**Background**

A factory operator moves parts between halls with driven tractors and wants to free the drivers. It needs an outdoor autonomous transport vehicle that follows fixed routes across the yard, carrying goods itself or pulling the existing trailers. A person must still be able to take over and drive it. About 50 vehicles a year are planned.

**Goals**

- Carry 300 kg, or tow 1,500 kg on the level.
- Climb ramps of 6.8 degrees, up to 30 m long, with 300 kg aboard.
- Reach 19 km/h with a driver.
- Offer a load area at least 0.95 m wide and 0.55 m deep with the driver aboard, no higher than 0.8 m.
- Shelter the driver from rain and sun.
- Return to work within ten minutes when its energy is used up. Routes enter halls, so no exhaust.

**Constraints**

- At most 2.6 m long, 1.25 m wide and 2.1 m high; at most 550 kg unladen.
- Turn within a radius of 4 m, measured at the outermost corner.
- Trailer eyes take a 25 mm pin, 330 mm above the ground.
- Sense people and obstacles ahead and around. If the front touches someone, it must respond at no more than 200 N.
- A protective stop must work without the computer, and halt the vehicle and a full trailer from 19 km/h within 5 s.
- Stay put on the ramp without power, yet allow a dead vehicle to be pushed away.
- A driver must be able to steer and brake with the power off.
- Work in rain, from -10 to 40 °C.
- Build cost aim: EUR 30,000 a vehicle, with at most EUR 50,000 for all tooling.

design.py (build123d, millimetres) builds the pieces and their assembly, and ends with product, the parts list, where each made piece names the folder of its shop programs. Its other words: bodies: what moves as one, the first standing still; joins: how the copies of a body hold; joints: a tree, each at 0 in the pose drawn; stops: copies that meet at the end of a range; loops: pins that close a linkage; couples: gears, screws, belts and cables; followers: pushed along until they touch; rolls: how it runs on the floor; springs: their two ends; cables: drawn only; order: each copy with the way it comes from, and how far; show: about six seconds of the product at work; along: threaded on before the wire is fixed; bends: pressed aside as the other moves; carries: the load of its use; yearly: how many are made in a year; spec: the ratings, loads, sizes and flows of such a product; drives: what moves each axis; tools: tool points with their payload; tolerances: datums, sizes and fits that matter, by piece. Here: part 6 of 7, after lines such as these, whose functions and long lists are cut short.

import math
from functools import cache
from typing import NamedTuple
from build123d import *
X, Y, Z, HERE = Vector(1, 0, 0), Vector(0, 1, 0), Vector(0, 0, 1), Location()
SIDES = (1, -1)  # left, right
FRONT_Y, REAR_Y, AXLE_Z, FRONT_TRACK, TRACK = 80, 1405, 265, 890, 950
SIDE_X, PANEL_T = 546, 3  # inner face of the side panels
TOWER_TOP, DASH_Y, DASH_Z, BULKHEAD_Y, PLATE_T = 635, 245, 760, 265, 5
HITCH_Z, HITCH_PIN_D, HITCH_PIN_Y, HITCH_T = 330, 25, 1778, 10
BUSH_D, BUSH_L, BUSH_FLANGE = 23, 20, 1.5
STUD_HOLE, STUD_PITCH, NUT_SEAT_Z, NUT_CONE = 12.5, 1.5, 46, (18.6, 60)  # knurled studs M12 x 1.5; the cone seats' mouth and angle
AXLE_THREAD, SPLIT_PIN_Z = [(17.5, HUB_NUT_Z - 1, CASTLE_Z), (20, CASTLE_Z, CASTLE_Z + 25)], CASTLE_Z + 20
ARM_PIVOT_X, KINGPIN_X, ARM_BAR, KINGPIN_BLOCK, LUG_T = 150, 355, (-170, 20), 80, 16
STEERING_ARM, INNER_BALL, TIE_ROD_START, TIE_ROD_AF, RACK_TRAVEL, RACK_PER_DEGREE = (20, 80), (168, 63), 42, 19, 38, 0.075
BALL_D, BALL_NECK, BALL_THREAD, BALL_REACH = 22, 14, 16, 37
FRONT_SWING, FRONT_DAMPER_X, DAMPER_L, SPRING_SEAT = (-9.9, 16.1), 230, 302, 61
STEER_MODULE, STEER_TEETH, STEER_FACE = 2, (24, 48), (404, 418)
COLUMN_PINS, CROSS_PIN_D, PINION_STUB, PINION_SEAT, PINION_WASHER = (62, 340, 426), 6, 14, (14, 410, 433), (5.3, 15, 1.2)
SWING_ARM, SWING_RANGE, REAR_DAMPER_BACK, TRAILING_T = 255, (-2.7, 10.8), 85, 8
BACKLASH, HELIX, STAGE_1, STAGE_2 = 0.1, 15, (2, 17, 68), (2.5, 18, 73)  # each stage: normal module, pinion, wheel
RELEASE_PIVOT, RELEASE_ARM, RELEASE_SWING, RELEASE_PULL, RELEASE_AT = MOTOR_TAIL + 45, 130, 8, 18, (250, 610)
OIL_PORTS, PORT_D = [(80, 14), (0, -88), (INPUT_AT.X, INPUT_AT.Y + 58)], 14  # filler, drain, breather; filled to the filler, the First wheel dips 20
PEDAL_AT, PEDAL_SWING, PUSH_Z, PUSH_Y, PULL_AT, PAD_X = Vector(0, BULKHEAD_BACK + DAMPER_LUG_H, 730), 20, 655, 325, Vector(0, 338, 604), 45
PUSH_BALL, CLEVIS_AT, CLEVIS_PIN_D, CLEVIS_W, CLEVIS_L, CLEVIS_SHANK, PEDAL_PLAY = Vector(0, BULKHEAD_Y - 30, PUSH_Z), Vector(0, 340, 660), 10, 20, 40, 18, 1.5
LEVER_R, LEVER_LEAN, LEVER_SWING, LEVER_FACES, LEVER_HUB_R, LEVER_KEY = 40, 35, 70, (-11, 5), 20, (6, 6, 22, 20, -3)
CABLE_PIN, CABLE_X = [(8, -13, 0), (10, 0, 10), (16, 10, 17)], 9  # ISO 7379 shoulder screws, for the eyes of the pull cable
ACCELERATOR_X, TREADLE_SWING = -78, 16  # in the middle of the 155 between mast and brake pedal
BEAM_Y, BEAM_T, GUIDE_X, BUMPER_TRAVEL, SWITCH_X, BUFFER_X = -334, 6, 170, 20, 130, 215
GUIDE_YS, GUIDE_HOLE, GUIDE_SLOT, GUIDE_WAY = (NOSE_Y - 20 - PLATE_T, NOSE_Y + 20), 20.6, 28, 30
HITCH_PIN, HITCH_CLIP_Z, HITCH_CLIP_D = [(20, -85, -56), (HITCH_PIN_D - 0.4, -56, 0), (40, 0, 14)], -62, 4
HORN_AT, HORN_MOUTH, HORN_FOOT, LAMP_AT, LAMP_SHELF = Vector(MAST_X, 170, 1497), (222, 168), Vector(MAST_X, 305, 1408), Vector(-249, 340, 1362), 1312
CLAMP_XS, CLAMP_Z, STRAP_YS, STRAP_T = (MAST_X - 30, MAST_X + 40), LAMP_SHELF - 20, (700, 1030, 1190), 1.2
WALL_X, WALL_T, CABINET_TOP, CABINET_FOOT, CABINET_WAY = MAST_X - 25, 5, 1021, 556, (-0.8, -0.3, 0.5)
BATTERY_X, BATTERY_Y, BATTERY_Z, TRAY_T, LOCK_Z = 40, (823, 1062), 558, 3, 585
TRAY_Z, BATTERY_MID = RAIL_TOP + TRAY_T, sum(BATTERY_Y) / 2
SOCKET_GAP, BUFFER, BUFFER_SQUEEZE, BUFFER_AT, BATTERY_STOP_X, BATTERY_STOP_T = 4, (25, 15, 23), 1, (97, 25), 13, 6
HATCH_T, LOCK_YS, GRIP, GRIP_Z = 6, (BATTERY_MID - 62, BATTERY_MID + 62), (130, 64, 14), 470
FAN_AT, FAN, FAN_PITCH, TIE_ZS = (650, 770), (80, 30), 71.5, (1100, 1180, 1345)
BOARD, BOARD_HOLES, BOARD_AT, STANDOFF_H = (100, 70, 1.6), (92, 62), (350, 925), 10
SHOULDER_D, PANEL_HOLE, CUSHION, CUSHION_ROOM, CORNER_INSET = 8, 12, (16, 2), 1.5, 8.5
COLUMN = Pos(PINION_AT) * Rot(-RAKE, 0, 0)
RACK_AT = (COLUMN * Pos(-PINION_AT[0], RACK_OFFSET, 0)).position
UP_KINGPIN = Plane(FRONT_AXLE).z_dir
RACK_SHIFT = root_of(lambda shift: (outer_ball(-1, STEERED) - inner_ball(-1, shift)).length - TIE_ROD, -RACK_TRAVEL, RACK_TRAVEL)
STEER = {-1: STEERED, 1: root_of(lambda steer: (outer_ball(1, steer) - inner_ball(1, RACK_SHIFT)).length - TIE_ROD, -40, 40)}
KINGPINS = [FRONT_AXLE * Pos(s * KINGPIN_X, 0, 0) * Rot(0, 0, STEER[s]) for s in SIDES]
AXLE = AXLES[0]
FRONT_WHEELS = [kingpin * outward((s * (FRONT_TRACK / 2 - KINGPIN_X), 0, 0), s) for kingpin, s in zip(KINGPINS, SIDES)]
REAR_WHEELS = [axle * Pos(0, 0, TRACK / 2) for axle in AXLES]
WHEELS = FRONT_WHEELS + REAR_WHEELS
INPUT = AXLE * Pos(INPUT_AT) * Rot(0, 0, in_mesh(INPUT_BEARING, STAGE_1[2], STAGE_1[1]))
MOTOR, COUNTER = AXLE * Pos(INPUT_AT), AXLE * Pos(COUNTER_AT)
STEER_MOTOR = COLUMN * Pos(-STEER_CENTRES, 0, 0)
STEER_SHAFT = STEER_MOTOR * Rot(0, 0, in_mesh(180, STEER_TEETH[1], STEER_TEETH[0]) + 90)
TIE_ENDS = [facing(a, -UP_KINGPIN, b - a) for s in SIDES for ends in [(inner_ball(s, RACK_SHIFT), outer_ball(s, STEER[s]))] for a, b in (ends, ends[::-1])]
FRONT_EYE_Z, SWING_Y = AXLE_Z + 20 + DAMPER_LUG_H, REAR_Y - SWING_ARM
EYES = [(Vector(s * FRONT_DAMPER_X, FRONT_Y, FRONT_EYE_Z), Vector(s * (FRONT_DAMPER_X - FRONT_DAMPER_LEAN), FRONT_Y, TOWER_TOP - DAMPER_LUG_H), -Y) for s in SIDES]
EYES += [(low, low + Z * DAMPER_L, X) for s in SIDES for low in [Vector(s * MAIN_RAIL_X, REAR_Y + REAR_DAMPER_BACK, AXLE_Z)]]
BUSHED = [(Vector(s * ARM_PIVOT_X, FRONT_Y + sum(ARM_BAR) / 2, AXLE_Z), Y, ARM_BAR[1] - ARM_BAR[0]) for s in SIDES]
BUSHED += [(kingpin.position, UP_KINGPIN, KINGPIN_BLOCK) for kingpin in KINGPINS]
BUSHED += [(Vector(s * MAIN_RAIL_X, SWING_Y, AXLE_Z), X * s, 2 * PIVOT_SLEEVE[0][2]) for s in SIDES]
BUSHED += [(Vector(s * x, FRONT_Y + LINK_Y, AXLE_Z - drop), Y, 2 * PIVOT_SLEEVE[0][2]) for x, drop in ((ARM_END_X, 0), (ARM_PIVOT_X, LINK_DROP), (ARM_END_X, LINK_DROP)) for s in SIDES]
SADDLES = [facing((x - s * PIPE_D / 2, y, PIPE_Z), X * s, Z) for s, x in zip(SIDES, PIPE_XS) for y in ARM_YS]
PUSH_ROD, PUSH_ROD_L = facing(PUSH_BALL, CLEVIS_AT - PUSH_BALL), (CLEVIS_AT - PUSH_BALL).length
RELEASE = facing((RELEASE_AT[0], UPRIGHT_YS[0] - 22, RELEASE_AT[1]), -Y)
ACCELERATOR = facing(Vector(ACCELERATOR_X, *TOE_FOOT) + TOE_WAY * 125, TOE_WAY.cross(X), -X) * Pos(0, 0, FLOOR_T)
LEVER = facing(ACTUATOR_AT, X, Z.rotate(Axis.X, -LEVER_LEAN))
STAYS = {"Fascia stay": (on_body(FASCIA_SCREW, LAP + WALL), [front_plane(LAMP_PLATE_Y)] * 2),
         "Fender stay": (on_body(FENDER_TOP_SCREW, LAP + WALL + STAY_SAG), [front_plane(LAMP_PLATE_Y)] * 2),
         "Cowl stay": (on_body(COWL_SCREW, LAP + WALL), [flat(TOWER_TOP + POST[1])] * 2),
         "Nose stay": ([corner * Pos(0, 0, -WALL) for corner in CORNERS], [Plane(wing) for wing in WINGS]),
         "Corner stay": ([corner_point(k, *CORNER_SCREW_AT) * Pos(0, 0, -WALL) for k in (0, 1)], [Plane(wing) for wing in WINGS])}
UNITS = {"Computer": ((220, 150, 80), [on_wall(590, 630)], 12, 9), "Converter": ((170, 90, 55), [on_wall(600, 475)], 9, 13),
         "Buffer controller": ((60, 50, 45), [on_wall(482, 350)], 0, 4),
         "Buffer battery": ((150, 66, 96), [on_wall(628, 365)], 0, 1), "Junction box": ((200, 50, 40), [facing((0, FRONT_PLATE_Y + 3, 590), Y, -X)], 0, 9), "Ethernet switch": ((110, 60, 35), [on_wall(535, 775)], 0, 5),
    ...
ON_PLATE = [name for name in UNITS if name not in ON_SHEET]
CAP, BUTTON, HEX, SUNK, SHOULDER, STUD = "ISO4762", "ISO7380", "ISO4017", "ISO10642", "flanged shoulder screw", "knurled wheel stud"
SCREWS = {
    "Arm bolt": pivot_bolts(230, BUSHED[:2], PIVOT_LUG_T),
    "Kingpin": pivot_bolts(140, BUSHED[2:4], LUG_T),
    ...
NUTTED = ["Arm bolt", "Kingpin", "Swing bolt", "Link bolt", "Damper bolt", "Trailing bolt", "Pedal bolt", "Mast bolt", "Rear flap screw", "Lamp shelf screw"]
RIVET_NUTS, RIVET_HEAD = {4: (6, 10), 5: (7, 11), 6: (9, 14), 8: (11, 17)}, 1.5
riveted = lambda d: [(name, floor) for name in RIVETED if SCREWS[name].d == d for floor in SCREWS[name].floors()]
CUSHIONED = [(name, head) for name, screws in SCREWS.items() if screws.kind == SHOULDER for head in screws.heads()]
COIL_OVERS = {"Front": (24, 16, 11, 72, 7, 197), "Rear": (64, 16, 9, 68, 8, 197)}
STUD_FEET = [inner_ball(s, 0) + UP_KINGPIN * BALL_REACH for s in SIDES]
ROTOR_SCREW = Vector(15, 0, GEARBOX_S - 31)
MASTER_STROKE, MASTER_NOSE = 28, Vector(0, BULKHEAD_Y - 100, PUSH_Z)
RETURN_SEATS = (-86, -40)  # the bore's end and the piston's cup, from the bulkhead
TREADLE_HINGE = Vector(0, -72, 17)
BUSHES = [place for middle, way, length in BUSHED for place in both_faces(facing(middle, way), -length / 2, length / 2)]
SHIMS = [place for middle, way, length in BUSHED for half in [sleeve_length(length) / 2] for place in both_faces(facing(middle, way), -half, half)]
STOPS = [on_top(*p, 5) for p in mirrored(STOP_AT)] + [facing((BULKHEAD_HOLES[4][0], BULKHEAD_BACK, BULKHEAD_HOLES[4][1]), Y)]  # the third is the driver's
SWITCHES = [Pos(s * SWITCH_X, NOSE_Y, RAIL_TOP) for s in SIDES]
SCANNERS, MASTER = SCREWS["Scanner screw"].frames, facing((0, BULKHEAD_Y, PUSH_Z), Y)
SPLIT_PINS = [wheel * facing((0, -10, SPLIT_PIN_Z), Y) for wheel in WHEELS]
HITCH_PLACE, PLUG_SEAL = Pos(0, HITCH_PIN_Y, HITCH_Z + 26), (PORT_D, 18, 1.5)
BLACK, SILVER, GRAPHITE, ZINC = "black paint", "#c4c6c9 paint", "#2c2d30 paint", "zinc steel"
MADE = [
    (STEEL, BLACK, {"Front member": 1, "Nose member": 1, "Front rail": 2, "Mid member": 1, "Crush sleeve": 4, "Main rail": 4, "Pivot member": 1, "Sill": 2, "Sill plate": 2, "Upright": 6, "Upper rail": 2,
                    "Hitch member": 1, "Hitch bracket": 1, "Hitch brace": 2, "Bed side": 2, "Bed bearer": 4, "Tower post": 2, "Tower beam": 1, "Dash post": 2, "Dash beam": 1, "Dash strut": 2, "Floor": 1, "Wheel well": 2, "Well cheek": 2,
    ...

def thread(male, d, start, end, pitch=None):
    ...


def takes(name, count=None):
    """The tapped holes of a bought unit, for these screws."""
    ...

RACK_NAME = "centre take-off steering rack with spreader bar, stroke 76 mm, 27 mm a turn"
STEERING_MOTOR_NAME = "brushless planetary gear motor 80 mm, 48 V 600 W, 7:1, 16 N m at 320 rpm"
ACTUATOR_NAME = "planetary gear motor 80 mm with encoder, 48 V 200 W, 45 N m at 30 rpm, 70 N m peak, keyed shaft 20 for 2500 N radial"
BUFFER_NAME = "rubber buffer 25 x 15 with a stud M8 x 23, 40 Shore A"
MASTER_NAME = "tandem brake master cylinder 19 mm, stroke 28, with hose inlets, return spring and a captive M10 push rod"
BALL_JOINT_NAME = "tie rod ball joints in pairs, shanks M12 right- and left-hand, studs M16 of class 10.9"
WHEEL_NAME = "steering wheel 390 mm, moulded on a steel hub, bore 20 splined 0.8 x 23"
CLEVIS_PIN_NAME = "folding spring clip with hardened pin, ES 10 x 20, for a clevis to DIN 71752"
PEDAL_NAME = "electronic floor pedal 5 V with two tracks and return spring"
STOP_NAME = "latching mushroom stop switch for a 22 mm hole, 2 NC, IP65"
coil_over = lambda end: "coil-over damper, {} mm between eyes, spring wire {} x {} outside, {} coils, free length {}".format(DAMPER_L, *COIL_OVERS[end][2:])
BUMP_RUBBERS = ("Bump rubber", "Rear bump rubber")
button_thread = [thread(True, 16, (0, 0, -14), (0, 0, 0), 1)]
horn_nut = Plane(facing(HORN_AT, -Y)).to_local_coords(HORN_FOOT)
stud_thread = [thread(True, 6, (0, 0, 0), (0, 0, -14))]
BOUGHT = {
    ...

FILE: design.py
    "Breather": (1, "gearbox breather M14x1.5 with a splash cap", "brass", "brass", 28, [thread(True, PORT_D, (0, 0, 0), (0, 0, -10))]),
    "Plug seal": (3, "flat sealing ring DIN 7603 14 x 18 x 1.5, copper, for M14", "copper", "copper", 1.3),
    "Input key": (1, "parallel key DIN6885 A 6 x 6 x 28", "steel", "steel", 8),
    "Counter key": (1, "parallel key DIN6885 A 8 x 7 x 20", "steel", "steel", 8),
    "Pinion key": (1, "parallel key DIN6885 A 5 x 5 x 18", "steel", "steel", 3.3),
    "Lever key": (1, "parallel key DIN6885 A 6 x 6 x 22", "steel", "steel", 6),
    "Pinion washer": (1, "large washer ISO 7093 M5, 5.3 x 15 x 1.2", "steel", ZINC, 1.5),
    "Hub washer": (4, "small washer ISO 7092 M20, 21 x 34 x 3", "steel", ZINC, 13),
    "Hub nut": (4, "castle nut DIN 935 M20x1.5, class 8", "steel", ZINC, 70, [thread(False, 20, (0, 0, 0), (0, 0, 16))]),
    "Split pin": (4, "split pin ISO 1234 4 x 32", "steel", ZINC, 4),
    "Wheel stud": (16, f"{STUD} M12x1.5 x 38, 10.9, for a 12.5 hole", "steel", ZINC, 42, [thread(True, 12, (0, 0, -12), (0, 0, -SCREWS["Wheel stud"].length), STUD_PITCH)]),
    "Wheel nut": (16, "closed wheel nut M12x1.5 with a 60 degree cone, 21 across flats", "steel", ZINC, 52, [thread(False, 12, (0, 0, -3.5), (0, 0, 18), STUD_PITCH)]),
    "Left-hand nut": (2, "thin nut DIN 439 M12, left-hand thread", "steel", ZINC, 9, [thread(False, 12, (0, 0, 0), (0, 0, 6))]),
    "Pivot shim": (len(SHIMS), "hardened shim washer 12.5 x 30, from a set 0.2 to 2 thick", "steel", "steel", 4.6),
    "Bush": (len(BUSHES), "flanged composite bush 20 x 23 x 21.5, flange 30", "steel", "bronze", 20),
    "Cross pin": (len(COLUMN_PINS), "hardened dowel pin 6 m6 x 30, steel, ISO 8734", "steel", "steel", 6.6),
    "Cable pin": (2, "shoulder screw 10 x 10, M8, ISO 7379, 12.9", "steel", "blackened steel", 21, [thread(True, CABLE_PIN[0][0], (0, 0, 0), (0, 0, CABLE_PIN[0][1]))]),
    "Hitch clip": (1, "R-clip 4 mm, for 16 to 20 mm pin, DIN11024, zinc-plated", "spring steel", ZINC, 18),
    **{f"Rivet nut M{d}": (len(riveted(d)), f"blind rivet nut M{d}, countersunk head, {hole} x {length}, steel", "steel", ZINC, round(0.006 * (hole ** 2 - d ** 2) * length, 1),
                           [thread(False, d, (0, 0, d + 0.5 - length), (0, 0, -length))]) for d, (hole, length) in RIVET_NUTS.items()},
    **{name: (len(s.frames), f"{SHOULDER} M{s.d}, shoulder {SHOULDER_D} x {s.grip:g}, hexagon socket", "steel", ZINC, round(4 + 0.45 * s.grip), [thread(True, s.d, (0, 0, -s.grip), (0, 0, -s.length))])
       for name, s in SCREWS.items() if s.kind == SHOULDER},
    "Panel washer": (len(CUSHIONED), "rubber washer 8 x 16 x 2, EPDM", "rubber EPDM", "black rubber", 0.4),
    "Cable tie": (len(TIE_ZS), "cable tie 4.8 x 250, nylon, 220 N", "PA6", "black plastic", 1.5),
    "Tie strap": (len(STRAP_YS), "webbing strap 25 x 600 with a side-release buckle", "fabric", "black fabric", 28),
    "Long strap": (len(STRAP_YS[::2]), "webbing strap 25 x 1100 with a side-release buckle", "fabric", "black fabric", 40),
    "Cover seal": (1, "self-adhesive edge seal with a 25 mm lip, EPDM, 680 long", "rubber EPDM", "black rubber", 45),
    "Wall seal": (1, "self-adhesive sponge strip 14 x 6, EPDM, 190 long", "rubber EPDM", "black rubber", 8),
    "Cabinet fan": (1, "axial fan 80 x 80, 12 V 2 W, 64 m3/h, with filter mat and finger guard, IP55", "PBT", "black plastic", 110),
    **{f"{end} {part}": (2, coil_over(end), "steel", finish, grams) for end, coil in zip(COIL_OVERS, (1290, 930)) for part, finish, grams in (("damper", BLACK, 950), ("damper rod", "chrome", 450), ("spring", BLACK, coil))},
    **{name: (2, coil_over(end), "polyurethane foam", "yellow rubber", 28) for end, name in zip(COIL_OVERS, BUMP_RUBBERS)},
    "Brake disc": (4, "brake disc 220 x 6, 4 x 100", "cast iron", "cast iron", 2100),
    "Caliper": (4, "hydraulic brake caliper, 30 mm piston, with pads and two bleed screws", "cast iron", "dark grey paint", 1600, takes("Caliper bolt")),
    "Wheel": (4, "steel wheel 13 x 4.00B with tyre 155/65 R13", "steel", SILVER, 5600),
    "Tyre": (4, "steel wheel 13 x 4.00B with tyre 155/65 R13", "rubber", "black rubber", 5400),
    "Rack housing": (1, RACK_NAME, "aluminium", "dark grey paint", 1700, takes("Rack screw")),
    "Rack bar": (1, RACK_NAME, "steel", "steel", 1200, [thread(False, BALL_THREAD, p, p + UP_KINGPIN * LUG_T) for p in STUD_FEET]),
    "Rack pinion": (1, RACK_NAME, "steel", "steel", 90),
    **dict.fromkeys(("Ball end", "Left-hand ball end"), (2, BALL_JOINT_NAME, "steel", ZINC, 140, [thread(True, 12, (20, 0, 0), (TIE_ROD_START + 20, 0, 0))])),
    "Ball stud": (4, BALL_JOINT_NAME, "steel", ZINC, 140, [thread(True, BALL_THREAD, (0, 0, -BALL_REACH), (0, 0, -BALL_REACH - LUG_T))]),
    "Lower shaft": (1, "telescopic steering shaft 290 to 330 long with two universal joints, bores 14 and 20, 100 N m", "steel", "blackened steel", 850),
    "Torque sensor": (1, "contactless two-channel torque sensor 5 V for a 20 mm steel shaft, 40 N m, 38 x 13.5", "PBT", "black plastic", 25),
    "Steering wheel": (1, WHEEL_NAME, "PP", "black plastic", 1400),
    "Steering wheel hub": (1, WHEEL_NAME, "steel", ZINC, 350),
    "Steering wheel cap": (1, "blanking plug for a 22 mm hole", "LDPE", "black plastic", 3),
    "Steering motor": (1, STEERING_MOTOR_NAME, "aluminium", "black paint", 3900, takes("Steering motor screw")),
    "Steering motor shaft": (1, STEERING_MOTOR_NAME, "steel", "steel", 90, takes("Pinion screw")),
    "Angle sensor": (1, "two-channel absolute steering angle sensor 5 V, bore 20", "PBT", "black plastic", 70),
    "Angle sensor rotor": (1, "two-channel absolute steering angle sensor 5 V, bore 20", "aluminium", "aluminium", 28, [thread(False, 4, ROTOR_SCREW, ROTOR_SCREW - X * 5)]),
    "Master cylinder": (1, MASTER_NAME, "aluminium", "aluminium", 380, [thread(False, 8, Vector(p) - Y * PLATE_T, Vector(p) - Y * (PLATE_T + 16)) for p in SCREWS["Master cylinder screw"].seats]
                        + [thread(False, 10, MASTER_NOSE, MASTER_NOSE + Y * 11, 1)]),
    "Brake switch": (1, "hydraulic stop lamp switch M10x1, closes at 3 bar", "steel", ZINC, 45, [thread(True, 10, (0, 0, 0), (0, 0, -9), 1)]),
    "Master piston": (1, MASTER_NAME, "steel", ZINC, 40),
    "Push rod": (1, MASTER_NAME, "steel", ZINC, 48, [thread(True, 10, (0, 0, 40), (0, 0, PUSH_ROD_L - CLEVIS_L + 16))]),
    "Clevis": (1, "clevis DIN 71752 G 10 x 20, M10", "steel", ZINC, 72, [thread(False, 10, (0, 0, -CLEVIS_L), (0, 0, -CLEVIS_W))]),
    "Clevis pin": (1, CLEVIS_PIN_NAME, "steel", ZINC, 15),
    "Clevis clip": (1, CLEVIS_PIN_NAME, "spring steel", ZINC, 4),
    "Reservoir": (1, "remote brake fluid reservoir 0.2 l with two chambers, cap and level switch", "PP", "white plastic", 140),
    "Pressure limiter": (1, "brake pressure limiting valve 22 bar, one inlet and two outlets", "steel", ZINC, 280),
    "Return spring": (1, MASTER_NAME, "spring steel", "steel", 12),
    "Brake actuator": (1, ACTUATOR_NAME, "steel", "black paint", 3500, takes("Actuator screw")),
    "Actuator shaft": (1, ACTUATOR_NAME, "steel", "steel", 180),
    "Accelerator": (1, PEDAL_NAME, "PA6", "black plastic", 380),
    "Treadle": (1, PEDAL_NAME, "PA6", "black rubber", 160),
    "Bumper switch": (2, "plunger safety switch 2 NC, 22 mm overtravel, IP67", "PBT", "black plastic", 60),
    "Switch plunger": (2, "plunger safety switch 2 NC, 22 mm overtravel, IP67", "steel", "steel", 22),
    "Saddle": (len(SADDLES), "double saddle clamp for 28 mm pipe", "steel", ZINC, 40),
    "Lidar": (1, "16-channel lidar 8 W, powered over Ethernet (PoE, 802.3af), 100 m, IP67", "aluminium", "aluminium", 760, takes("Lidar screw")),
    "Lidar window": (1, "16-channel lidar 8 W, powered over Ethernet (PoE, 802.3af), 100 m, IP67", "PC", "#35b5b8 plastic", 70),
    "Loudspeaker": (1, "horn loudspeaker 10 W 8 ohm, IP65, with bracket", "ABS", "#c8c8c2 plastic", 1300, [thread(False, 8, horn_nut, horn_nut + Y * 14)]),
    "Signal lamp": (1, "green LED spot lamp 12 V 10 W, IP67", "aluminium", "dark grey paint", 420, [thread(False, 8, (0, LAMP_SHELF - LAMP_AT.Z, -32), (0, LAMP_SHELF - LAMP_AT.Z + 12, -32))]),
    "Signal lens": (1, "green LED spot lamp 12 V 10 W, IP67", "PC", "#35d0b4 plastic", 25),
    "Rear camera": (1, "Ethernet camera 3 W, powered over Ethernet (PoE, 802.3af), IP67", "aluminium", "black paint", 180, takes("Camera screw")),
    "Computer": (1, "fanless vehicle computer 12 V 140 W, with ignition and digital inputs, IP65", "aluminium", "dark grey paint", 3600),
    "Converter": (1, "fuse box with DC converter 48 V to 12 V 30 A, with an on/off input, IP65", "aluminium", "aluminium", 1300),
    "Buffer controller": (1, "DC UPS module 12 V 20 A with a 13.6 V lead charger, ignition input, timed battery isolator and deep-discharge cut-off, IP65", "aluminium", "grey paint", 190),
    "Buffer battery": (1, "sealed lead battery 12 V 7 Ah in its holder, with a 20 A fuse", "ABS", "black plastic", 2400),
    "Ethernet switch": (1, "industrial PoE Ethernet switch, 5 ports, 12 V in with a booster to 48 V, 30 W for its ports, IP65", "steel", "dark grey paint", 350),
    "Safety relay": (1, "two-channel safety relay 12 V with monitored reset and feedback loop, 3 instant contacts and 3 delayed by 4 s, 6 A, in an IP65 box", "PA6", "yellow plastic", 330),
    "Amplifier": (1, "audio amplifier 12 V, 10 W into 8 ohm, IP65", "aluminium", "black paint", 200),
    "Radio unit": (1, "mobile data and short-range radio unit 12 V 5 W, IP65", "aluminium", "grey paint", 220),
    "Servo driver": (2, "CAN servo driver 48 V 30 A peak, with safe torque off, a wired go-to-torque input and a sensor input, IP65", "aluminium", "black paint", 420),
    "Traction controller": (1, "DC traction controller 48 V 400 A, with key input, pre-charge and thermal cut-back, CAN, IP65", "aluminium", "black paint", 2900),
    "Contactor": (1, "sealed contactor 48 V, 250 A continuous and 400 A for 5 minutes, coil 12 V, with a mirror contact", "PA6", "black plastic", 450),
    "Main fuse": (1, "sealed fuse holder with fuses of 250 A and 40 A, 80 V", "PA6", "black plastic", 160),
    "Inertial unit": (1, "inertial measuring unit 12 V 1 W, CAN, IP67", "aluminium", "orange paint", 70),
    "Junction box": (1, "Ethernet I/O box 12 V with three data ports and four switched outputs, IP67", "PA6", "black plastic", 380),
    "Touch screen": (1, "touch screen 7 inch, 12 V 10 W, IP65", "ABS", "black plastic", 550),
    "Mast grommet": (1, "sealing grommet for a 30 mm hole, four cables of 4 to 5 mm, IP65", "rubber EPDM", "black rubber", 7),
    "Wall grommet": (1, "rubber grommet for a 30 mm hole", "rubber EPDM", "black rubber", 3),
    "Bulkhead grommet": (1, "rubber grommet for a 40 mm hole", "rubber EPDM", "black rubber", 5),
    "Panel grommet": (1, "rubber grommet for a 50 mm hole", "rubber EPDM", "black rubber", 6),
    "Key switch": (1, "key switch 16 mm with three positions and four poles, 12 V 3 A", "zinc", "chrome", 40, button_thread),
    "Battery socket": (1, "blind-mate battery socket with two guide pins, floating 2 mm, 250 A continuous and 400 A for 5 minutes", "PC", "grey plastic", 480),
    "Battery buffer": (2, BUFFER_NAME, "rubber NBR", "black rubber", 8),
    "Buffer stud": (2, BUFFER_NAME, "steel", ZINC, 16, [thread(True, 8, (0, 0, 0), (0, 0, -BUFFER[2]))]),
    "Battery": (1, "lithium-ion pack 48 V 105 Ah with protection, thermistors, handle and blind-mate plug", "steel", "black paint", 47000, takes("Hatch screw")),
    "Latch": (2, "quarter-turn latch with detent and a ramped cam, 2.5 mm draw", "zinc", ZINC, 160, takes("Lock screw")),
    "Latch cam": (2, "quarter-turn latch with detent and a ramped cam, 2.5 mm draw", "steel", ZINC, 60),
    "Nose scanner": (1, "laser scanner 180 degrees, 12 V 4 W, IP67", "aluminium", "black paint", 450, takes("Scanner screw")),
    "Scanner window": (1, "laser scanner 180 degrees, 12 V 4 W, IP67", "PC", "#050806 plastic", 20),
    "Corner lidar": (2, "short-range lidar 12 V 8 W, IP67", "aluminium", "black paint", 560, takes("Scanner screw")),
    "Corner lidar window": (2, "short-range lidar 12 V 8 W, IP67", "glass", "#a9a45c plastic", 20),
    "Headlamp": (2, "LED light bar 12 V 9 W, IP67", "PC", "white plastic", 160, takes("Headlamp screw")),
    "Hitch sensor": (1, "inductive sensor M12x1 x 60, 12 V, normally closed, opens at steel 8 mm away, IP67, with cable", "brass", "nickel", 30, [thread(True, 12, (0, 0, -12), (0, 0, 34), 1)]),
    "Hitch nut": (2, "thin nut M12 x 1, 17 across flats", "brass", "nickel", 4, [thread(False, 12, (0, 0, 0), (0, 0, 4), 1)]),
    "Ramp plate": (1, "engraved sign 100 x 60 x 1.5, self-adhesive: no ramps with a trailer", "ABS", "yellow plastic", 9),
    "Stop button": (3, STOP_NAME, "PA6", "dark grey plastic", 42, [thread(True, 22, (0, 0, -13), (0, 0, 0), 1.5)]),
    "Stop button head": (3, STOP_NAME, "PA6", "red plastic", 14),
    "Stop button nut": (3, "panel nut M22 x 1.5", "PA6", "grey plastic", 4, [thread(False, 22, (0, 0, 0), (0, 0, 6), 1.5)]),
    "Start button": (2, "push button 16 mm, 1 NO, IP67", "PA6", "green plastic", 15, button_thread),
    "Reset button": (2, "push button 16 mm, 1 NO, IP67", "PA6", "black plastic", 15, button_thread),
    "Button nut": (6, "panel nut M16 x 1", "brass", "nickel", 4, [thread(False, 16, (0, 0, 0), (0, 0, 4), 1)]),
    "Indicator": (2, "amber LED marker lamp 12 V 2 W", "PC", "#e07a10 plastic", 50, stud_thread),
    "Tail lamp": (2, "red LED marker lamp 12 V 2 W", "PC", "#b01515 plastic", 50, stud_thread),
    "Tube plug": (4, "tube plug 40 x 40", "LDPE", "black plastic", 10),
    "Head plug": (2, "tube plug 40 x 60", "LDPE", "black plastic", 14),
    "Arm plug": (2, "tube plug 30 x 30", "LDPE", "black plastic", 5),
    "Pipe plug": (4, "tube plug 28 x 1.5", "LDPE", "black plastic", 4),
    "Bow plug": (6, "tube plug 16 x 1.5", "LDPE", "black plastic", 2),
    "Bumper plug": (1, "blanking plug for a 10 mm hole", "LDPE", "black plastic", 1),
    "Seat": (1, "seat pad 420 x 340 x 30, foam and vinyl on a plywood base", "PVC", "black plastic", 1600, takes("Seat screw")),
}
STANDARD = {"Case dowel": (2, "ISO2338 8x16"), "Rotor set screw": (1, "ISO4026 M4x5"), "Lever set screw": (1, "ISO4026 M6x10"), "Stalk pin": (1, "ISO2338 4x10"),
            "Tie rod nut": (2, "ISO4035 M12"), "Clevis nut": (1, "ISO4035 M10"), "Buffer nut": (4, "ISO4035 M8"), "Lamp nut": (4, "ISO7040 M6"), "Standoff": (4, f"STANDOFF M3x{STANDOFF_H + WALL_T}"),
            **{f"Shaft bearing {ring}": (2, "BEARING 6204") for ring in ("inner", "outer")},
            **{name: (len(s.seats) * len(s.frames), f"{s.kind} M{s.d}x{s.length}") for name, s in SCREWS.items() if name not in BOUGHT},
            **{f"{name} nut": (len(SCREWS[name].seats) * len(SCREWS[name].frames), f"ISO7040 M{SCREWS[name].d}") for name in NUTTED}}
PIECES = {name: {"folder": name.lower().replace(" ", "_"), "material": material, "finish": finish} for material, finish, names in MADE for name in names}
PIECES |= {name: dict(zip(("bought", "material", "finish", "grams", "threads"), row[1:])) for name, row in BOUGHT.items()}
PIECES |= {name: {"bought": row[1]} for name, row in STANDARD.items()}
for name in ("Body screw", "Nose screw", "Bumper bolt", "Deck screw", "Front flap screw"):
    PIECES[name]["finish"] = "blackened steel"
for name in ("Canopy cover", "Cover strap", "Brake circlip", "Clevis clip", "Hitch clip", "Cable tie", "Tie strap", "Long strap", *BUMP_RUBBERS):
    PIECES[name]["flexible"] = True
PIECES["Split pin"]["set"] = True

hub_thread = lambda middle: [thread(True, 20, (0, 0, middle + AXLE_THREAD[1][1]), (0, 0, middle + AXLE_THREAD[1][2]))]
PIECES["Stub axle"]["threads"], PIECES["Half shaft"]["threads"] = hub_thread(0), hub_thread(TRACK / 2)
COUNTS = {name: count for *_, names in MADE for name, count in names.items()} | {name: row[0] for name, row in (BOUGHT | STANDARD).items()}


def one(name, number=1):
    return f"{name}-{number}"


def some(name, *numbers):
    """These copies of a piece, or all of them."""
    return [one(name, k) for k in numbers or range(1, COUNTS[name] + 1)]


def every(*names):
    return [copy for name in names for copy in some(name)]


def share(k, of, *names):
    """The copies that fall to the k-th of so many wheels or sides."""
    return [copy for name in names for n in [COUNTS[name] // of] for copy in some(name)[k * n:(k + 1) * n]]


def joined(kind, first, *others):
    """Joins the first copies to each list of others: one to one, or several in a row to one."""
    listed = lambda copies: some(copies) if isinstance(copies, str) else copies
    return [[copy, b[k * len(b) // len(a)], kind] for a in [listed(first)] for b in map(listed, others) for k, copy in enumerate(a)]


def serving(name, piece, owners):
    """The copies of a washer or rivet nut that go with these screws."""
    return [one(piece, k + 1) for k, (owner, _) in enumerate(owners) if owner == name]


def set_for(name):
    return serving(name, f"Rivet nut M{SCREWS[name].d}", riveted(SCREWS[name].d))


def xyz(vector):
    return [round(value, 4) for value in Vector(vector)]


def axis_of(place):
    return Plane(place).z_dir


HANDS, CORNER_NAMES = ("left", "right"), ("left front", "right front", "left rear", "right rear")
END_OF = ("Front", "Front", "Rear", "Rear")
hub_nut = lambda k: share(k, 4, "Hub washer", "Hub nut", "Split pin")
road_wheel = lambda k: share(k, 4, "Wheel stud", "Brake disc", "Wheel", "Tyre", "Wheel nut")
caliper = lambda k: share(k, 4, "Caliper", "Caliper bolt")
damper = lambda k: [one(f"{END_OF[k]} {part}", k % 2 + 1) for part in ("damper", "damper rod", "spring")]
bump_rubber = lambda k: some(BUMP_RUBBERS[k // 2], k % 2 + 1)
of_pivots = lambda name, *pairs: [copy for pair in pairs for copy in share(pair, len(BUSHED), name)]
# The pivots from the trailing arms on have the same boss and the same sleeve
bosses = lambda *pairs: some("Pivot sleeve", *[pair - 3 for pair in pairs])
link_pivots = lambda *pairs: [copy for pair in pairs for copy in share(pair - 6, 6, "Link bolt", "Link bolt nut") + some("Swing sleeve", pair - 3) + of_pivots("Pivot shim", pair)]
BODIES = {
    "frame": every("Front member"),
    "swing arm": every("Left case", "Right case", "Case dowel", "Case screw", "Oil plug", "Breather", "Plug seal", "Shaft bearing outer", "Counter bearing outer", "Differential bearing outer", "Axle seal", "Input seal", "Axle tube",
                       "Inner flange", "Outer flange", "Trailing plate", "Shaft shim", "Differential shim", "Tube screw", "Caliper carrier", "Carrier screw", "Motor", "Motor screw", "Holding brake",
                       "Holding brake screw", "Encoder", "Encoder screw", "Trailing bolt", "Trailing bolt nut") + bosses(4, 5) + of_pivots("Bush", 4, 5) + share(2, 3, "Wheel bearing outer") + caliper(2) + caliper(3),
    "motor rotor": every("Input shaft", "Input key", "Armature", "Holding brake disc", "Brake key", "Brake circlip", "Encoder magnet", "Shaft bearing inner"),
    "countershaft": every("Countershaft", "Counter key", "First wheel", "Counter bearing inner"),
    "differential": every("Differential", "Final wheel", "Final wheel screw", "Differential bearing inner"),
    "column": every("Column shaft", "Column gear", "Column bearing inner", "Steering wheel", "Steering wheel hub", "Steering wheel screw", "Steering wheel cap",
                    "Rack pinion", "Lower shaft", "Cross pin", "Angle sensor rotor", "Rotor set screw"),
    "steering rotor": every("Steering motor shaft", "Steering pinion", "Pinion key", "Pinion washer", "Pinion screw"),
    "rack": every("Rack bar") + some("Ball stud", 1, 3),
    "brake lever": every("Actuator shaft", "Brake lever", "Lever key", "Lever set screw") + some("Cable pin", 1),
    "brake pedal": every("Brake pedal", "Pedal boss", "Pedal pad") + some("Cable pin", 2),
    "master piston": every("Master piston"),
    "push rod": every("Push rod", "Clevis", "Clevis nut", "Clevis pin", "Clevis clip"),
    "release handle": every("Release handle"),
    "release lever": every("Release lever"),
    "treadle": every("Treadle"),
    "bumper": every("Bumper", "Bumper plug", "Bumper beam", "Bumper bolt", "Rivet nut M8", "Guide pin", "Guide screw"),
    "battery": every("Battery", "Battery hatch", "Hatch screw", "Latch", "Lock screw"),
    "latch cam": some("Latch cam", 1),
    "rear latch cam": some("Latch cam", 2),
    "hitch pin": every("Hitch pin"),
    "hitch clip": every("Hitch clip"),
    "cab stop button": some("Stop button head", 3),
}
for k, hand in enumerate(HANDS):
    BODIES |= {
        f"{hand} arm": share(k, 2, "Arm bar", "Arm tube", "Arm brace", "Arm plate") + share(k + 4, 6, "Pivot lug") + of_pivots("Bush", k) + link_pivots(k + 6)
                       + share(k + 5, 7, "Damper lug") + share(k + 4, 6, "Damper bolt", "Damper bolt nut"),
        f"{hand} link": share(k, 2, "Link plate") + link_pivots(k + 8, k + 10),
        f"{hand} carrier": share(k, 2, "Kingpin carrier", "Kingpin block") + bosses(k + 6, k + 10) + of_pivots("Bush", k + 2, k + 6, k + 10),
        f"{hand} knuckle": share(k, 2, "Knuckle plate", "Stub axle", "Knuckle lug", "Steering arm", "Kingpin", "Kingpin nut", "Kingpin sleeve", "Hub spacer") + share(k, 3, "Wheel bearing inner")
                           + of_pivots("Pivot shim", k + 2) + hub_nut(k) + [one("Ball stud", 2 * k + 2)] + caliper(k),
        f"{hand} tie rod": share(k, 2, "Tie rod", "Ball end", "Left-hand ball end", "Tie rod nut", "Left-hand nut"),
        f"{hand} front wheel": share(k, 2, "Front hub") + share(k, 3, "Wheel bearing outer") + road_wheel(k),
        f"{hand} rear wheel": share(k, 2, "Half shaft", "Side gear", "Rear hub") + [one("Wheel bearing inner", k + 5)] + hub_nut(k + 2) + road_wheel(k + 2),
        f"{hand} plunger": share(k, 2, "Switch plunger"),
        f"{hand} stop button": share(k, 2, "Stop button head")}
for k, corner in enumerate(CORNER_NAMES):
    BODIES |= {f"{corner} damper": damper(k)[:1], f"{corner} damper rod": damper(k)[1:2] + bump_rubber(k)}

by_side = lambda name: [copy for k in (0, 1) for copy in some(name)[k::2]]
WELDS = [
    ("Front rail", "Front member", "Nose member"), (some("Main rail", 1, 2), "Front member"), ("Main rail", "Mid member"), ("Crush sleeve", every("Front member", "Mid member")), (some("Main rail", 3, 4), "Pivot member", "Battery tray", some("Upright", 1, 2)),
    ("Sill", "Front member", "Mid member", "Sill plate", "Floor"), (some("Upright", 3, 4), "Pivot member"), (some("Upright", 5, 6), "Hitch member", "Hitch brace"), (by_side("Upright"), "Upper rail"),
    ("Hitch brace", "Upper rail"), ("Hitch plate", "Hitch member"), ("Hitch bracket", "Hitch member"), *[("Bed bearer", [copy]) for copy in every("Upper rail", "Bed side")], ("Tower post", "Front rail", "Tower beam"),
    ("Dash post", "Front rail", "Dash beam", "Dash strut", "Floor", "Bulkhead"), ("Dash strut", "Tower beam"), (share(0, 3, "Pivot lug"), "Front rail"), (share(1, 3, "Pivot lug"), "Pivot member"),
    (share(2, 3, "Pivot lug"), "Arm plate"), ("Front rail", "Link member"), (bosses(8, 9), "Link member"), ("Button bracket", "Bulkhead"), ("Battery stop", "Battery tray"),
    (some("Damper lug")[:4], "Tower beam"), (some("Damper lug")[4:8], "Upper rail"), (some("Damper lug")[8:10], "Bulkhead"), (some("Damper lug")[10:], "Arm tube"),
    ("Floor", "Front member", "Mid member"), ("Wheel well", "Front member", "Well cheek", "Fender post"), ("Well cheek", "Floor"), ("Bulkhead", "Dash beam", "Actuator plate", "Floor"), ("Actuator gusset", "Actuator plate", "Bulkhead"), ("Column gusset", "Bulkhead", "Column plate"),
    ("Front plate", "Nose member"), ("Front gusset", "Front plate", "Front rail"), ("Battery keeper", some("Upper rail", 1)),
    ("Lamp plate", "Tower beam", "Lamp bracket"), (every("Fascia stay", "Fender stay"), "Lamp plate"), ("Cowl stay", "Dash strut"), (every("Nose stay", "Corner stay"), "Front plate"),
    ("Fender post", "Front member"), ("Panel rail", "Bed side"), ("Panel post", "Bed side", "Sill"), ("Cabinet frame", some("Sill", 2), some("Fender post", 2), some("Panel post", 2)),
    (every("Guide plate", "Slot plate", "Bumper stop"), "Nose member"),
    (every("Front post", "Rear post"), "Mast foot", "Mast rung", "Mast head"), ("Mast brace", "Rear post", "Mast head"), (every("Canopy arm", "Lidar arm"), "Mast head"), ("Horn arm", "Front post"),
    ("Saddle plate", 2 * some("Canopy arm")), (some("Saddle plate", 3, 4), "Mast head"), ("Bow riser", "Canopy pipe", 2 * some("Canopy bow")),
    *[("Canopy bow", [copy]) for copy in some("Hem rod")], ("Camera bracket", some("Canopy bow", 3)), ("Lidar plate", "Lidar stalk"),
    ("Arm tube", "Arm bar", "Arm plate", "Arm brace"), ("Arm brace", "Arm bar"), ("Kingpin carrier", "Kingpin block", bosses(6, 7), bosses(10, 11)), ("Knuckle plate", "Stub axle", "Knuckle lug", "Steering arm"),
    ("Axle tube", "Inner flange", "Outer flange"), ("Trailing plate", "Axle tube", bosses(4, 5)), ("Column flange", "Column tube"), ("Brake pedal", "Pedal boss", "Pedal pad")]
PRESSED = [
    ("Bush", every("Arm bar", "Kingpin block", "Pivot sleeve")), ("Case dowel", "Right case"), ("Axle seal", every("Left case", "Right case")), ("Input seal", "Left case"),
    ("Shaft bearing inner", "Input shaft"), ("Counter bearing inner", "Countershaft"), ("Differential bearing inner", "Differential"),
    (share(1, 2, "Shaft bearing outer", "Counter bearing outer", "Differential bearing outer"), "Right case"), (some("Wheel bearing inner")[4:], "Half shaft"), ("First wheel", "Countershaft"), (some("Wheel bearing outer")[:4], "Front hub"),
    (some("Wheel bearing outer")[4:], "Axle tube"), ("Column bearing outer", "Steering case"), ("Column bearing inner", "Column shaft"), ("Column tube", "Column bush"),
    ("Cross pin", 2 * every("Lower shaft") + every("Column gear")), ("Wheel stud", every("Front hub", "Rear hub")), ("Stalk pin", "Lidar stalk"), ("Standoff", "Cabinet wall"),
    (by_side("Tube plug"), "Bed side"), ("Head plug", "Mast head"), ("Arm plug", every("Horn arm", "Lidar arm")), ("Pipe plug", "Canopy pipe"), ("Bow plug", "Canopy bow"), ("Steering wheel cap", "Steering wheel"), ("Bumper plug", "Bumper")]
JOINS = [join for kind, rows in (("weld", WELDS), ("press", PRESSED)) for row in rows for join in joined(kind, *row)]
JOINS += joined("glue", "Button pod", "Cowl") + joined("glue", "Mat", "Deck") + joined("glue", "Ramp plate", "Bulkhead") + joined("snap", "Brake circlip", "Armature") + joined("tie", "Cable tie", "Front post")
JOINS += joined("glue", "Left case", "Right case")  # anaerobic flange sealant keeps the oil in; the screws carry the load
JOINS += joined("glue", "Torque sensor", "Steering case") + joined("glue", "Cover seal", "Cabinet cover") + joined("glue", "Wall seal", "Cabinet wall") + joined("clamp", "Clevis clip", "Clevis")
JOINS += joined("sew", every("Tie strap", "Long strap"), "Canopy cover")
JOINS += joined("sew", "Cover strap", "Canopy cover")  # at one end; the other closes with hook tape
JOINS += joined("glue", every("Left fender", "Right fender"), "Fender post")  # reclosable tape, which lets the fender come off
RIVET_HOSTS = {"Switch screw": "Nose member", "Accelerator screw": "Floor", "Box screw": every("Front plate") + 3 * every("Battery tray") + some("Bed bearer", 3), "Cross plate screw": every("Front post", "Rear post"),
               "Socket screw": "Battery tray", "Seat panel screw": some("Upright", 1, 2), "Tail screw": some("Upright", 5, 6), "Deck screw": 2 * every("Bed bearer"), "Front flap screw": "Front member",
               "Wall screw": 3 * every("Front post") + 2 * every("Rear post"), "Runner screw": "Battery tray", "Limiter screw": "Pivot member", "Bumper bolt": "Bumper"}
JOINS += [join for name, hosts in RIVET_HOSTS.items() for join in joined("crimp", set_for(name), hosts)]


def joint(name, kind, on, where, axis, limits=None, moves=None, **more):
    return {"name": name, "type": kind, "on": on, "moves": moves or name, "at": xyz(where), "axis": xyz(axis), **({"range": limits} if limits else {}), **more}


def spinning(name, on, place, **more):
    return joint(name, "hinge", on, place.position, axis_of(place), **more)


RACK_RANGE = (-RACK_TRAVEL - RACK_SHIFT, RACK_TRAVEL - RACK_SHIFT)
STEERING_RANGE = [round(-travel / RACK_PER_DEGREE) for travel in RACK_RANGE[::-1]]
STRAIGHT_ON = round(RACK_SHIFT / RACK_PER_DEGREE)
JOINTS = [
    joint("rear suspension", "hinge", "frame", (0, SWING_Y, AXLE_Z), X, SWING_RANGE, "swing arm"),
    spinning("traction", "swing arm", AXLE, moves="differential"), spinning("countershaft", "swing arm", COUNTER), spinning("motor rotor", "swing arm", MOTOR),
    spinning("steering", "frame", COLUMN, limits=STEERING_RANGE, moves="column"), spinning("steering rotor", "frame", STEER_MOTOR),
    joint("rack", "slide", "frame", RACK_AT, X, RACK_RANGE),
    spinning("brake", "frame", LEVER, limits=(0, LEVER_SWING), moves="brake lever"),
    joint("brake pedal", "hinge", "frame", PEDAL_AT, -X, (0, PEDAL_SWING)),
    joint("master piston", "slide", "frame", MASTER.position, -Y, (0, MASTER_STROKE)),
    joint("push rod", "hinge", "master piston", PUSH_BALL, X, (-6, 0.5)),
    # The brake's springs draw the handle back, unless a quarter turn has locked it
    joint("release handle", "slide", "frame", RELEASE.position, -Y, (0, RELEASE_PULL), holds_by=every("Release handle", "Release body")),
    joint("release lever", "hinge", "swing arm", (MOTOR * Pos(0, 0, RELEASE_PIVOT)).position, -Y, (0, RELEASE_SWING)),
    # The spring inside the bought pedal holds the treadle up and returns it
    joint("accelerator", "hinge", "frame", (ACCELERATOR * Pos(TREADLE_HINGE)).position, X, (0, TREADLE_SWING), "treadle", holds_by=every("Treadle", "Accelerator")),
    # Struck at a corner, the bumper also yaws up to 3 degrees in its slots
    joint("bumper", "slide", "frame", (0, GUIDE_YS[0], AXLE_Z), Y, (0, BUMPER_TRAVEL)),
    joint("battery", "slide", "frame", (BATTERY_X, BATTERY_MID, TRAY_Z), X, (0, SIDE_X - BATTERY_X), comes_out=True, after={"latch": 90, "rear latch": 90}),
    *[joint(name, "hinge", "battery", (SIDE_X, y, LOCK_Z), X, (0, 90), f"{name} cam", holds_by=share(k, 2, "Latch cam", "Latch")) for k, (name, y) in enumerate(zip(("latch", "rear latch"), LOCK_YS))],
    joint("cab stop button", "slide", "frame", STOPS[2].position, -axis_of(STOPS[2]), (0, 5), holds_by=some("Stop button head", 3) + some("Stop button", 3)),
    joint("hitch pin", "slide", "frame", (0, HITCH_PIN_Y, HITCH_Z), Z, (0, 90), comes_out=True, after={"hitch clip": 45}, holds_by="hand"),
    # The clip sits in the pin, and is laid aside before the pin is drawn
    joint("hitch clip", "slide", "frame", HITCH_PLACE.position + Z * HITCH_CLIP_Z, -X, (0, 45), comes_out=True, holds_by=every("Hitch clip", "Hitch pin"))]
LOOPS, STOPS_MET, SPRINGS = [{"between": ["push rod", "brake pedal"], "at": xyz(CLEVIS_AT), "axis": xyz(X)}], [], []
for k, (hand, s) in enumerate(zip(HANDS, SIDES)):
    JOINTS += [
        joint(f"{hand} suspension", "hinge", "frame", BUSHED[k][0], -Y * s, FRONT_SWING, f"{hand} arm"),
        joint(f"{hand} link", "hinge", "frame", BUSHED[k + 8][0], -Y * s, FRONT_SWING),
        joint(f"{hand} carrier", "hinge", f"{hand} arm", BUSHED[k + 6][0], Y * s, FRONT_SWING),
        spinning(f"{hand} kingpin", f"{hand} carrier", KINGPINS[k], limits=(-30 - STEER[s], 30 - STEER[s]), moves=f"{hand} knuckle"),
        joint(f"{hand} tie rod", "ball", "rack", TIE_ENDS[2 * k].position, X * s, {"tilt": [-17, 17], "lean": [-17, 17], "turn": [-5, 5]}),
        joint(f"{hand} front wheel", "hinge", f"{hand} knuckle", FRONT_WHEELS[k].position, axis_of(FRONT_WHEELS[k]) * s),
        joint(f"{hand} rear wheel", "hinge", "swing arm", REAR_WHEELS[k].position, X),
        joint(f"{hand} plunger", "slide", "frame", SWITCHES[k].position + Z * 10, Y, (0, BUMPER_TRAVEL + 2)),
        joint(f"{hand} stop button", "slide", "frame", STOPS[k].position, -axis_of(STOPS[k]), (0, 5), holds_by=share(k, 2, "Stop button head", "Stop button"))]
    LOOPS.append({"between": [f"{hand} link", f"{hand} carrier"], "at": xyz(BUSHED[k + 10][0]), "axis": xyz(Y)})
    LOOPS.append({"between": [f"{hand} tie rod", f"{hand} knuckle"], "type": "ball", "at": xyz(TIE_ENDS[2 * k + 1].position), "axis": xyz(UP_KINGPIN)})
    SPRINGS.append({"copy": one("Bumper spring", k + 1), "from": ["bumper", [s * GUIDE_X, BEAM_Y, AXLE_Z]], "to": ["frame", [s * GUIDE_X, GUIDE_YS[0], AXLE_Z]]})
# The dampers' eyes turn in rubber bushes, whose steel sleeves the bolts clamp; drawn as plain eyes
for k, (corner, (low, high, pin)) in enumerate(zip(CORNER_NAMES, EYES)):
    body, rod, way, (inward, out) = f"{corner} damper", f"{corner} damper rod", (high - low).normalized(), COIL_OVERS[END_OF[k]][:2]
    JOINTS += [joint(rod, "hinge", "frame", high, pin, (-6, 6)), joint(body, "slide", rod, low, way, (-out, inward))]
    LOOPS.append({"between": [body, f"{HANDS[k]} arm" if k < 2 else "swing arm"], "at": xyz(low), "axis": xyz(pin)})
    STOPS_MET += [{"joint": body, "at": end, "between": damper(k)[:2]} for end in (-out, inward)]
    SPRINGS.append({"copy": damper(k)[2], "from": [body, xyz(low + way * SPRING_SEAT)], "to": [rod, xyz(high - way * SPRING_SEAT)]})
SPRINGS.append({"copy": one("Return spring"), "from": ["frame", xyz(MASTER.position + Y * RETURN_SEATS[0])], "to": ["master piston", xyz(MASTER.position + Y * RETURN_SEATS[1])]})
STOPS_MET += [{"joint": name, "at": end, "between": [one(a), one(b)]} for name, end, a, b in (
    ("bumper", BUMPER_TRAVEL, "Bumper beam", "Bumper stop"), ("master piston", 0, "Master piston", "Master cylinder"), ("battery", 0, "Battery", "Battery buffer"),
    ("release handle", 0, "Release handle", "Release body"), ("release handle", RELEASE_PULL, "Release handle", "Release body"))]
STOPS_MET += [{"joint": name, "at": 0, "between": [one(a), one(b, 2)]} for name, a, b in (("bumper", "Guide pin", "Slot plate"), ("hitch pin", "Hitch pin", "Hitch plate"))]
COUPLES = [
    {"follows": "countershaft", "drive": "traction", "ratio": -STAGE_2[2] / STAGE_2[1], "between": every("Countershaft", "Final wheel")},
    {"follows": "motor rotor", "drive": "countershaft", "ratio": -STAGE_1[2] / STAGE_1[1], "between": every("Input shaft", "First wheel")},
    # In a bend the two wheels turn at different speeds, whose mean is the differential's
    *[{"follows": f"{hand} rear wheel", "drive": "traction", "ratio": 1, "between": [one("Side gear", k + 1), one("Differential")], "unit": True} for k, hand in enumerate(HANDS)],
    {"follows": "steering rotor", "drive": "steering", "ratio": -STEER_TEETH[1] / STEER_TEETH[0], "between": every("Steering pinion", "Column gear")},
    {"follows": "rack", "drive": "steering", "ratio": -RACK_PER_DEGREE, "between": every("Rack bar", "Rack pinion"), "unit": True},
    # The cable only pulls: a foot presses the pedal without turning the lever
    {"follows": "brake pedal", "drive": "brake", "ratio": PEDAL_SWING / LEVER_SWING, "cable": True},
    {"follows": "release lever", "drive": "release handle", "ratio": RELEASE_SWING / RELEASE_PULL, "cable": True}]
FOLLOWERS = [{"joint": f"{hand} plunger", "between": [one("Switch plunger", k + 1), one("Bumper beam")], "toward": -1} for k, hand in enumerate(HANDS)]
# Traction: 16 N m (50 peak) through 16.2 : 1, 19 km/h; the Holding brake's 25 N m are 1500 N at the tyres, against 910 N for the laden vehicle on 6.8 degrees.
# Steering: 16 N m through 2 : 1, at which the driver limits the current; it stops 10 degrees short of the rack's ends, and gives up on a blocked wheel after 0.2 s. Brake: 45 N m on the lever
DRIVES = [{"joint": "traction", "by": every("Motor", "Armature"), "rated": 245, "peak": 770, "speed": 1140, "brake": True},
          {"joint": "steering", "by": every("Steering motor", "Steering motor shaft"), "rated": 31, "peak": 31, "speed": 960},
          {"joint": "brake", "by": every("Brake actuator", "Actuator shaft"), "rated": 45, "peak": 70, "speed": 180}]


# ---------------------------------------------------------------- order of assembly
def put(copies, way=None, travel=60, *then, **more):
    """One step; further moves lead on outward from the first."""
    step = {"put": some(copies) if copies in list(COUNTS) else [copies] if isinstance(copies, str) else copies, **more}
    if then:
        return [step | {"path": [xyz(move) for move in (Vector(way).normalized() * travel, *then)]}]
    return [step | {"from": xyz(Vector(way).normalized()), "travel": travel} if way else step]


def in_turn(way, travel, *names):
    return [step for name in names for step in put(name, way, travel)]


def along(copies, places, travel, sign=1):
    """Each copy comes along the z of its own place; those that come the same way share a step."""
    steps = {}
    for copy, place in zip(some(copies) if isinstance(copies, str) else copies, places):
        steps.setdefault(tuple(xyz(axis_of(place) * sign)), []).append(copy)
    return [step for way, group in steps.items() for step in put(group, way, travel)]


def sideways(travel, *names):
    return [step for name in names for k, s in enumerate(SIDES) for step in put(share(k, 2, name), X * s, travel)]


def screwed(name, numbers=None, further=2, then=()):
    """One screw after the other, each with its washer or nut."""
    s, steps, washers = SCREWS[name], [], serving(name, "Panel washer", CUSHIONED)
    for k in numbers or range(1, COUNTS[name] + 1):
        out = axis_of(s.heads()[k - 1])
        steps += put(washers[k - 1], out, 10) if washers else []
        steps += put(one(name, k), out, s.length + further, *then) + (put(one(f"{name} nut", k), -out, s.length - s.grip + 2) if name in NUTTED else [])
    return steps


def group(name, steps, way, travel, *then, **more):
    return [{"group": name, "steps": steps}, *put("@" + name, way, travel, *then, **more)]


def riveting(*names):
    return [step for name in names for step in along(set_for(name), SCREWS[name].floors(), 20)]


def unit_screws(*names):
    owners = [name for name in ON_PLATE for _ in 2 * UNITS[name][1]]
    return screwed("Unit screw", [k + 1 for k, owner in enumerate(owners) if owner in names])


def bearing(name, number, way, travel):
    return put([one(f"{name} bearing {ring}", number) for ring in ("inner", "outer")], way, travel)


def bushes(pair):
    _, way, length = BUSHED[pair]
    sleeve = every("Arm sleeve", "Kingpin sleeve", "Swing sleeve")[pair]
    return along(of_pivots("Bush", pair), BUSHES[2 * pair:2 * pair + 2], BUSH_L + 2) + put(sleeve, way, length + 6)


def shimmed(pair, way):
    return put(of_pivots("Pivot shim", pair), way, 45)


def studded(hub, k):
    return put([hub]) + screwed("Wheel stud", range(4 * k + 1, 4 * k + 5))


def brake_on(k):
    out, back = axis_of(WHEELS[k]), Plane(WHEELS[k]).x_dir
    washer, nut, pin = hub_nut(k)
    return in_turn(out, 32, washer, nut) + put(pin, -axis_of(SPLIT_PINS[k]), 35) + put(some("Brake disc", k + 1), out, 85) + put(some("Caliper", k + 1), -back, 70) + screwed("Caliper bolt", (2 * k + 1, 2 * k + 2))


def rear_end(k):
    out, mine = X * SIDES[k], lambda name: share(k, 2, name)
    weldment = put(mine("Axle tube")) + put(mine("Inner flange"), -out, 20) + put(mine("Trailing plate"), out, 140) + put(bosses(k + 4), out, 60) + put(mine("Outer flange"), out, 15)
    return (put(mine("Axle seal"), out, 15) + group(f"{HANDS[k]} axle tube", weldment + bushes(k + 4), out, 10) + screwed("Tube screw", range(6 * k + 1, 6 * k + 7))
            + group(f"{HANDS[k]} half shaft", put(mine("Half shaft")) + bearing("Wheel", k + 5, out, 145), out, 410) + put(mine("Caliper carrier"), out, 130) + screwed("Carrier screw", range(6 * k + 1, 6 * k + 7))
            + group(f"{HANDS[k]} rear hub", studded(one("Rear hub", k + 1), k + 2), out, 130) + brake_on(k + 2) + put(damper(k + 2) + bump_rubber(k + 2), Z, 60) + screwed("Trailing bolt", [k + 1]))


def front_corner(k):
    s, out, mine = SIDES[k], axis_of(WHEELS[k]), lambda name: share(k, 2, name)
    arm = put(mine("Arm bar")) + in_turn(Z, 70, mine("Arm tube"), mine("Arm brace"), mine("Arm plate"), share(k + 4, 6, "Pivot lug"), share(k + 5, 7, "Damper lug")) + bushes(k)
    carrier = put(mine("Kingpin carrier")) + put(mine("Kingpin block"), X * s, 10) + put(bosses(k + 6, k + 10), -Y, 50) + bushes(k + 2) + bushes(k + 6) + bushes(k + 10)
    link = bushes(k + 8) + shimmed(k + 8, -Z) + shimmed(k + 10, -Z) + put(mine("Link plate"), -Z, 50) + screwed("Link bolt", (k + 3, k + 5))
    hub = studded(one("Front hub", k + 1), k) + bearing("Wheel", 2 * k + 1, -out, 20) + put(mine("Hub spacer"), out, 65) + bearing("Wheel", 2 * k + 2, out, 25)
    knuckle = (put(mine("Knuckle plate")) + put(mine("Stub axle"), out, 15) + in_turn(-out, 10, mine("Knuckle lug"), mine("Steering arm")))
    ends = [(n + 1, -Plane(TIE_ENDS[n]).x_dir, *names) for n, names in ((2 * k, ("Left-hand ball end", "Left-hand nut")), (2 * k + 1, ("Ball end", "Tie rod nut")))]
    tie_rod = put(mine("Tie rod")) + [step for n, way, end, nut in ends for step in group(f"ball joint {n}", put(mine(end) + some("Ball stud", n)) + put(mine(nut), -way, 25), way, 25)]
    return (put(damper(k) + bump_rubber(k), X * s, 150) + screwed("Damper bolt", [k + 1]) + group(f"{HANDS[k]} front arm", arm, X * s, 130) + shimmed(k, -Z) + screwed("Arm bolt", [k + 1]) + screwed("Damper bolt", [k + 5])
            + group(f"{HANDS[k]} kingpin carrier", carrier, X * s, 70) + shimmed(k + 6, Z) + screwed("Link bolt", [k + 1]) + link
            + group(f"{HANDS[k]} front knuckle", knuckle, out, 70) + shimmed(k + 2, -Plane(KINGPINS[k]).y_dir) + screwed("Kingpin", [k + 1]) + group(f"{HANDS[k]} track rod", tie_rod, -UP_KINGPIN, 120)
            + group(f"{HANDS[k]} front hub", hub, out, 100) + brake_on(k))


def journalled(name, travel=20):
    """A gear shaft takes both its bearings on the bench, pressed by their inner rings, with the anvil under its other end."""
    return bearing(name, 2, -X, 20) + bearing(name, 1, X, travel)


UP_COLUMN, COLUMN_SIDE = axis_of(COLUMN), Plane(COLUMN).y_dir
FRAME_STEPS = (
    put("Front member") + in_turn(Z, 70, "Front rail", "Nose member", "Mid member", "Crush sleeve", "Main rail", "Pivot member", "Sill", "Upright", "Battery tray", "Hitch member", "Tower post", "Tower beam", "Dash post", "Dash strut", "Dash beam")
    + put("Floor", Z, 500) + sideways(250, "Well cheek", "Wheel well") + sideways(40, "Sill plate", "Fender post") + put("Cabinet frame", -X, 20) + put("Hitch plate", Y, 30) + put("Hitch bracket", -Z, 20)
    + in_turn(Z, 70, "Upper rail", "Bed bearer", "Bed side") + sideways(50, "Hitch brace", "Panel post", "Panel rail") + put("Battery keeper", X, 300) + put(some("Pivot lug")[:8], -Z, 70) + put(some("Damper lug")[:8], -Z, 40)
    + put("Link member", -Z, 40) + put(bosses(8, 9), Y, 50) + put("Battery stop", Z, 50)
    + put("Bulkhead", Z, 340) + put("Button bracket", Z, 60) + in_turn(Y, 80, some("Damper lug", 9, 10), "Column gusset") + put("Column plate", UP_COLUMN, 100) + put("Actuator plate", -Y, 10, -Z * 400) + put("Actuator gusset", -Y, 10, -Z * 500)
    + put(some("Slot plate", 2, 3), Z, 60) + in_turn(-Y, 60, "Guide plate", some("Slot plate", 1), "Bumper stop", "Lamp plate", "Lamp bracket", "Front plate") + put("Front gusset", Z, 350)
    + [step for name, (seats, _) in STAYS.items() for step in along(name, seats, 40)]
    + riveting("Switch screw", "Accelerator screw", "Box screw", "Socket screw", "Runner screw", "Seat panel screw", "Tail screw", "Deck screw", "Front flap screw", "Limiter screw"))
# The wheels overlap their neighbours' bearings, so the three shafts are meshed from the side in a nest, and go into the case as one.
# The Right case is warmed to 100 C, so that the outer rings drop in with no force through balls or rollers; it cools before the shims are picked
GEAR_STEPS = (
    put(every("Differential", "Side gear")) + put("Final wheel", -X, 50) + screwed("Final wheel screw") + journalled("Differential")
    + group("second stage", put("Countershaft") + put("Counter key", Plane(COUNTER).y_dir, 10) + put("First wheel", X, 50) + journalled("Counter"), COUNTER.position - AXLE.position, 60)
    + group("first stage", put("Input shaft") + journalled("Shaft", 70), INPUT.position - COUNTER.position, 30))
AXLE_STEPS = (
    put("Right case") + in_turn(-X, 15, "Plug seal", "Oil plug", "Breather") + put("Case dowel", X, 12) + group("gear train", GEAR_STEPS, X, 70)
    + in_turn(X, 70, "Shaft shim", "Differential shim") + put("Left case", X, 115) + screwed("Case screw") + put("Input seal", X, 55) + put("Input key", Plane(INPUT).y_dir, 10) + put(every("Motor", "Armature"), X, 45) + screwed("Motor screw")
    + put("Brake key", Plane(INPUT).y_dir, 10) + put(every("Holding brake", "Holding brake disc", "Release lever"), X, 75) + screwed("Holding brake screw") + put("Brake circlip", X, 45) + put("Encoder magnet", X, 15) + put("Encoder", X, 10) + screwed("Encoder screw") + rear_end(0) + rear_end(1))
STEERING_STEPS = (
    put("Lower shaft", UP_COLUMN, 370) + put(some("Cross pin", 1), -COLUMN_SIDE, 35)
    + put(every("Angle sensor", "Angle sensor rotor"), COLUMN_SIDE, 150) + screwed("Angle sensor screw", further=15, then=[X * 35, COLUMN_SIDE * 200])
    + group("steering column", put("Column shaft") + put("Column gear", UP_COLUMN, 440) + put(some("Cross pin", 3), COLUMN_SIDE, 35), UP_COLUMN, 90)
    + put(some("Cross pin", 2), COLUMN_SIDE, 150) + put("Rotor set screw", X, 12, COLUMN_SIDE * 150)
    + group("steering gearbox", put("Steering case") + bearing("Column", 1, -UP_COLUMN, 50) + group("keyed motor", put(every("Steering motor", "Steering motor shaft")) + put("Pinion key", Plane(STEER_SHAFT).y_dir, 10), UP_COLUMN, 45)
            + screwed("Steering motor screw") + in_turn(-UP_COLUMN, 40, "Steering pinion", "Pinion washer") + screwed("Pinion screw") + put("Torque sensor", UP_COLUMN, 25)
            + group("column jacket", put("Column tube") + put("Column flange", -UP_COLUMN, 20) + put("Column bush", UP_COLUMN, 25), UP_COLUMN, 15) + screwed("Column flange screw"), UP_COLUMN, 440)
    + screwed("Gearbox screw", [1], then=[COLUMN_SIDE * 150]) + screwed("Gearbox screw", (2, 4), 105) + screwed("Gearbox screw", [3], 45)
    + put(every("Steering wheel", "Steering wheel hub"), UP_COLUMN, 55) + screwed("Steering wheel screw", further=30) + put("Steering wheel cap", UP_COLUMN, 15))
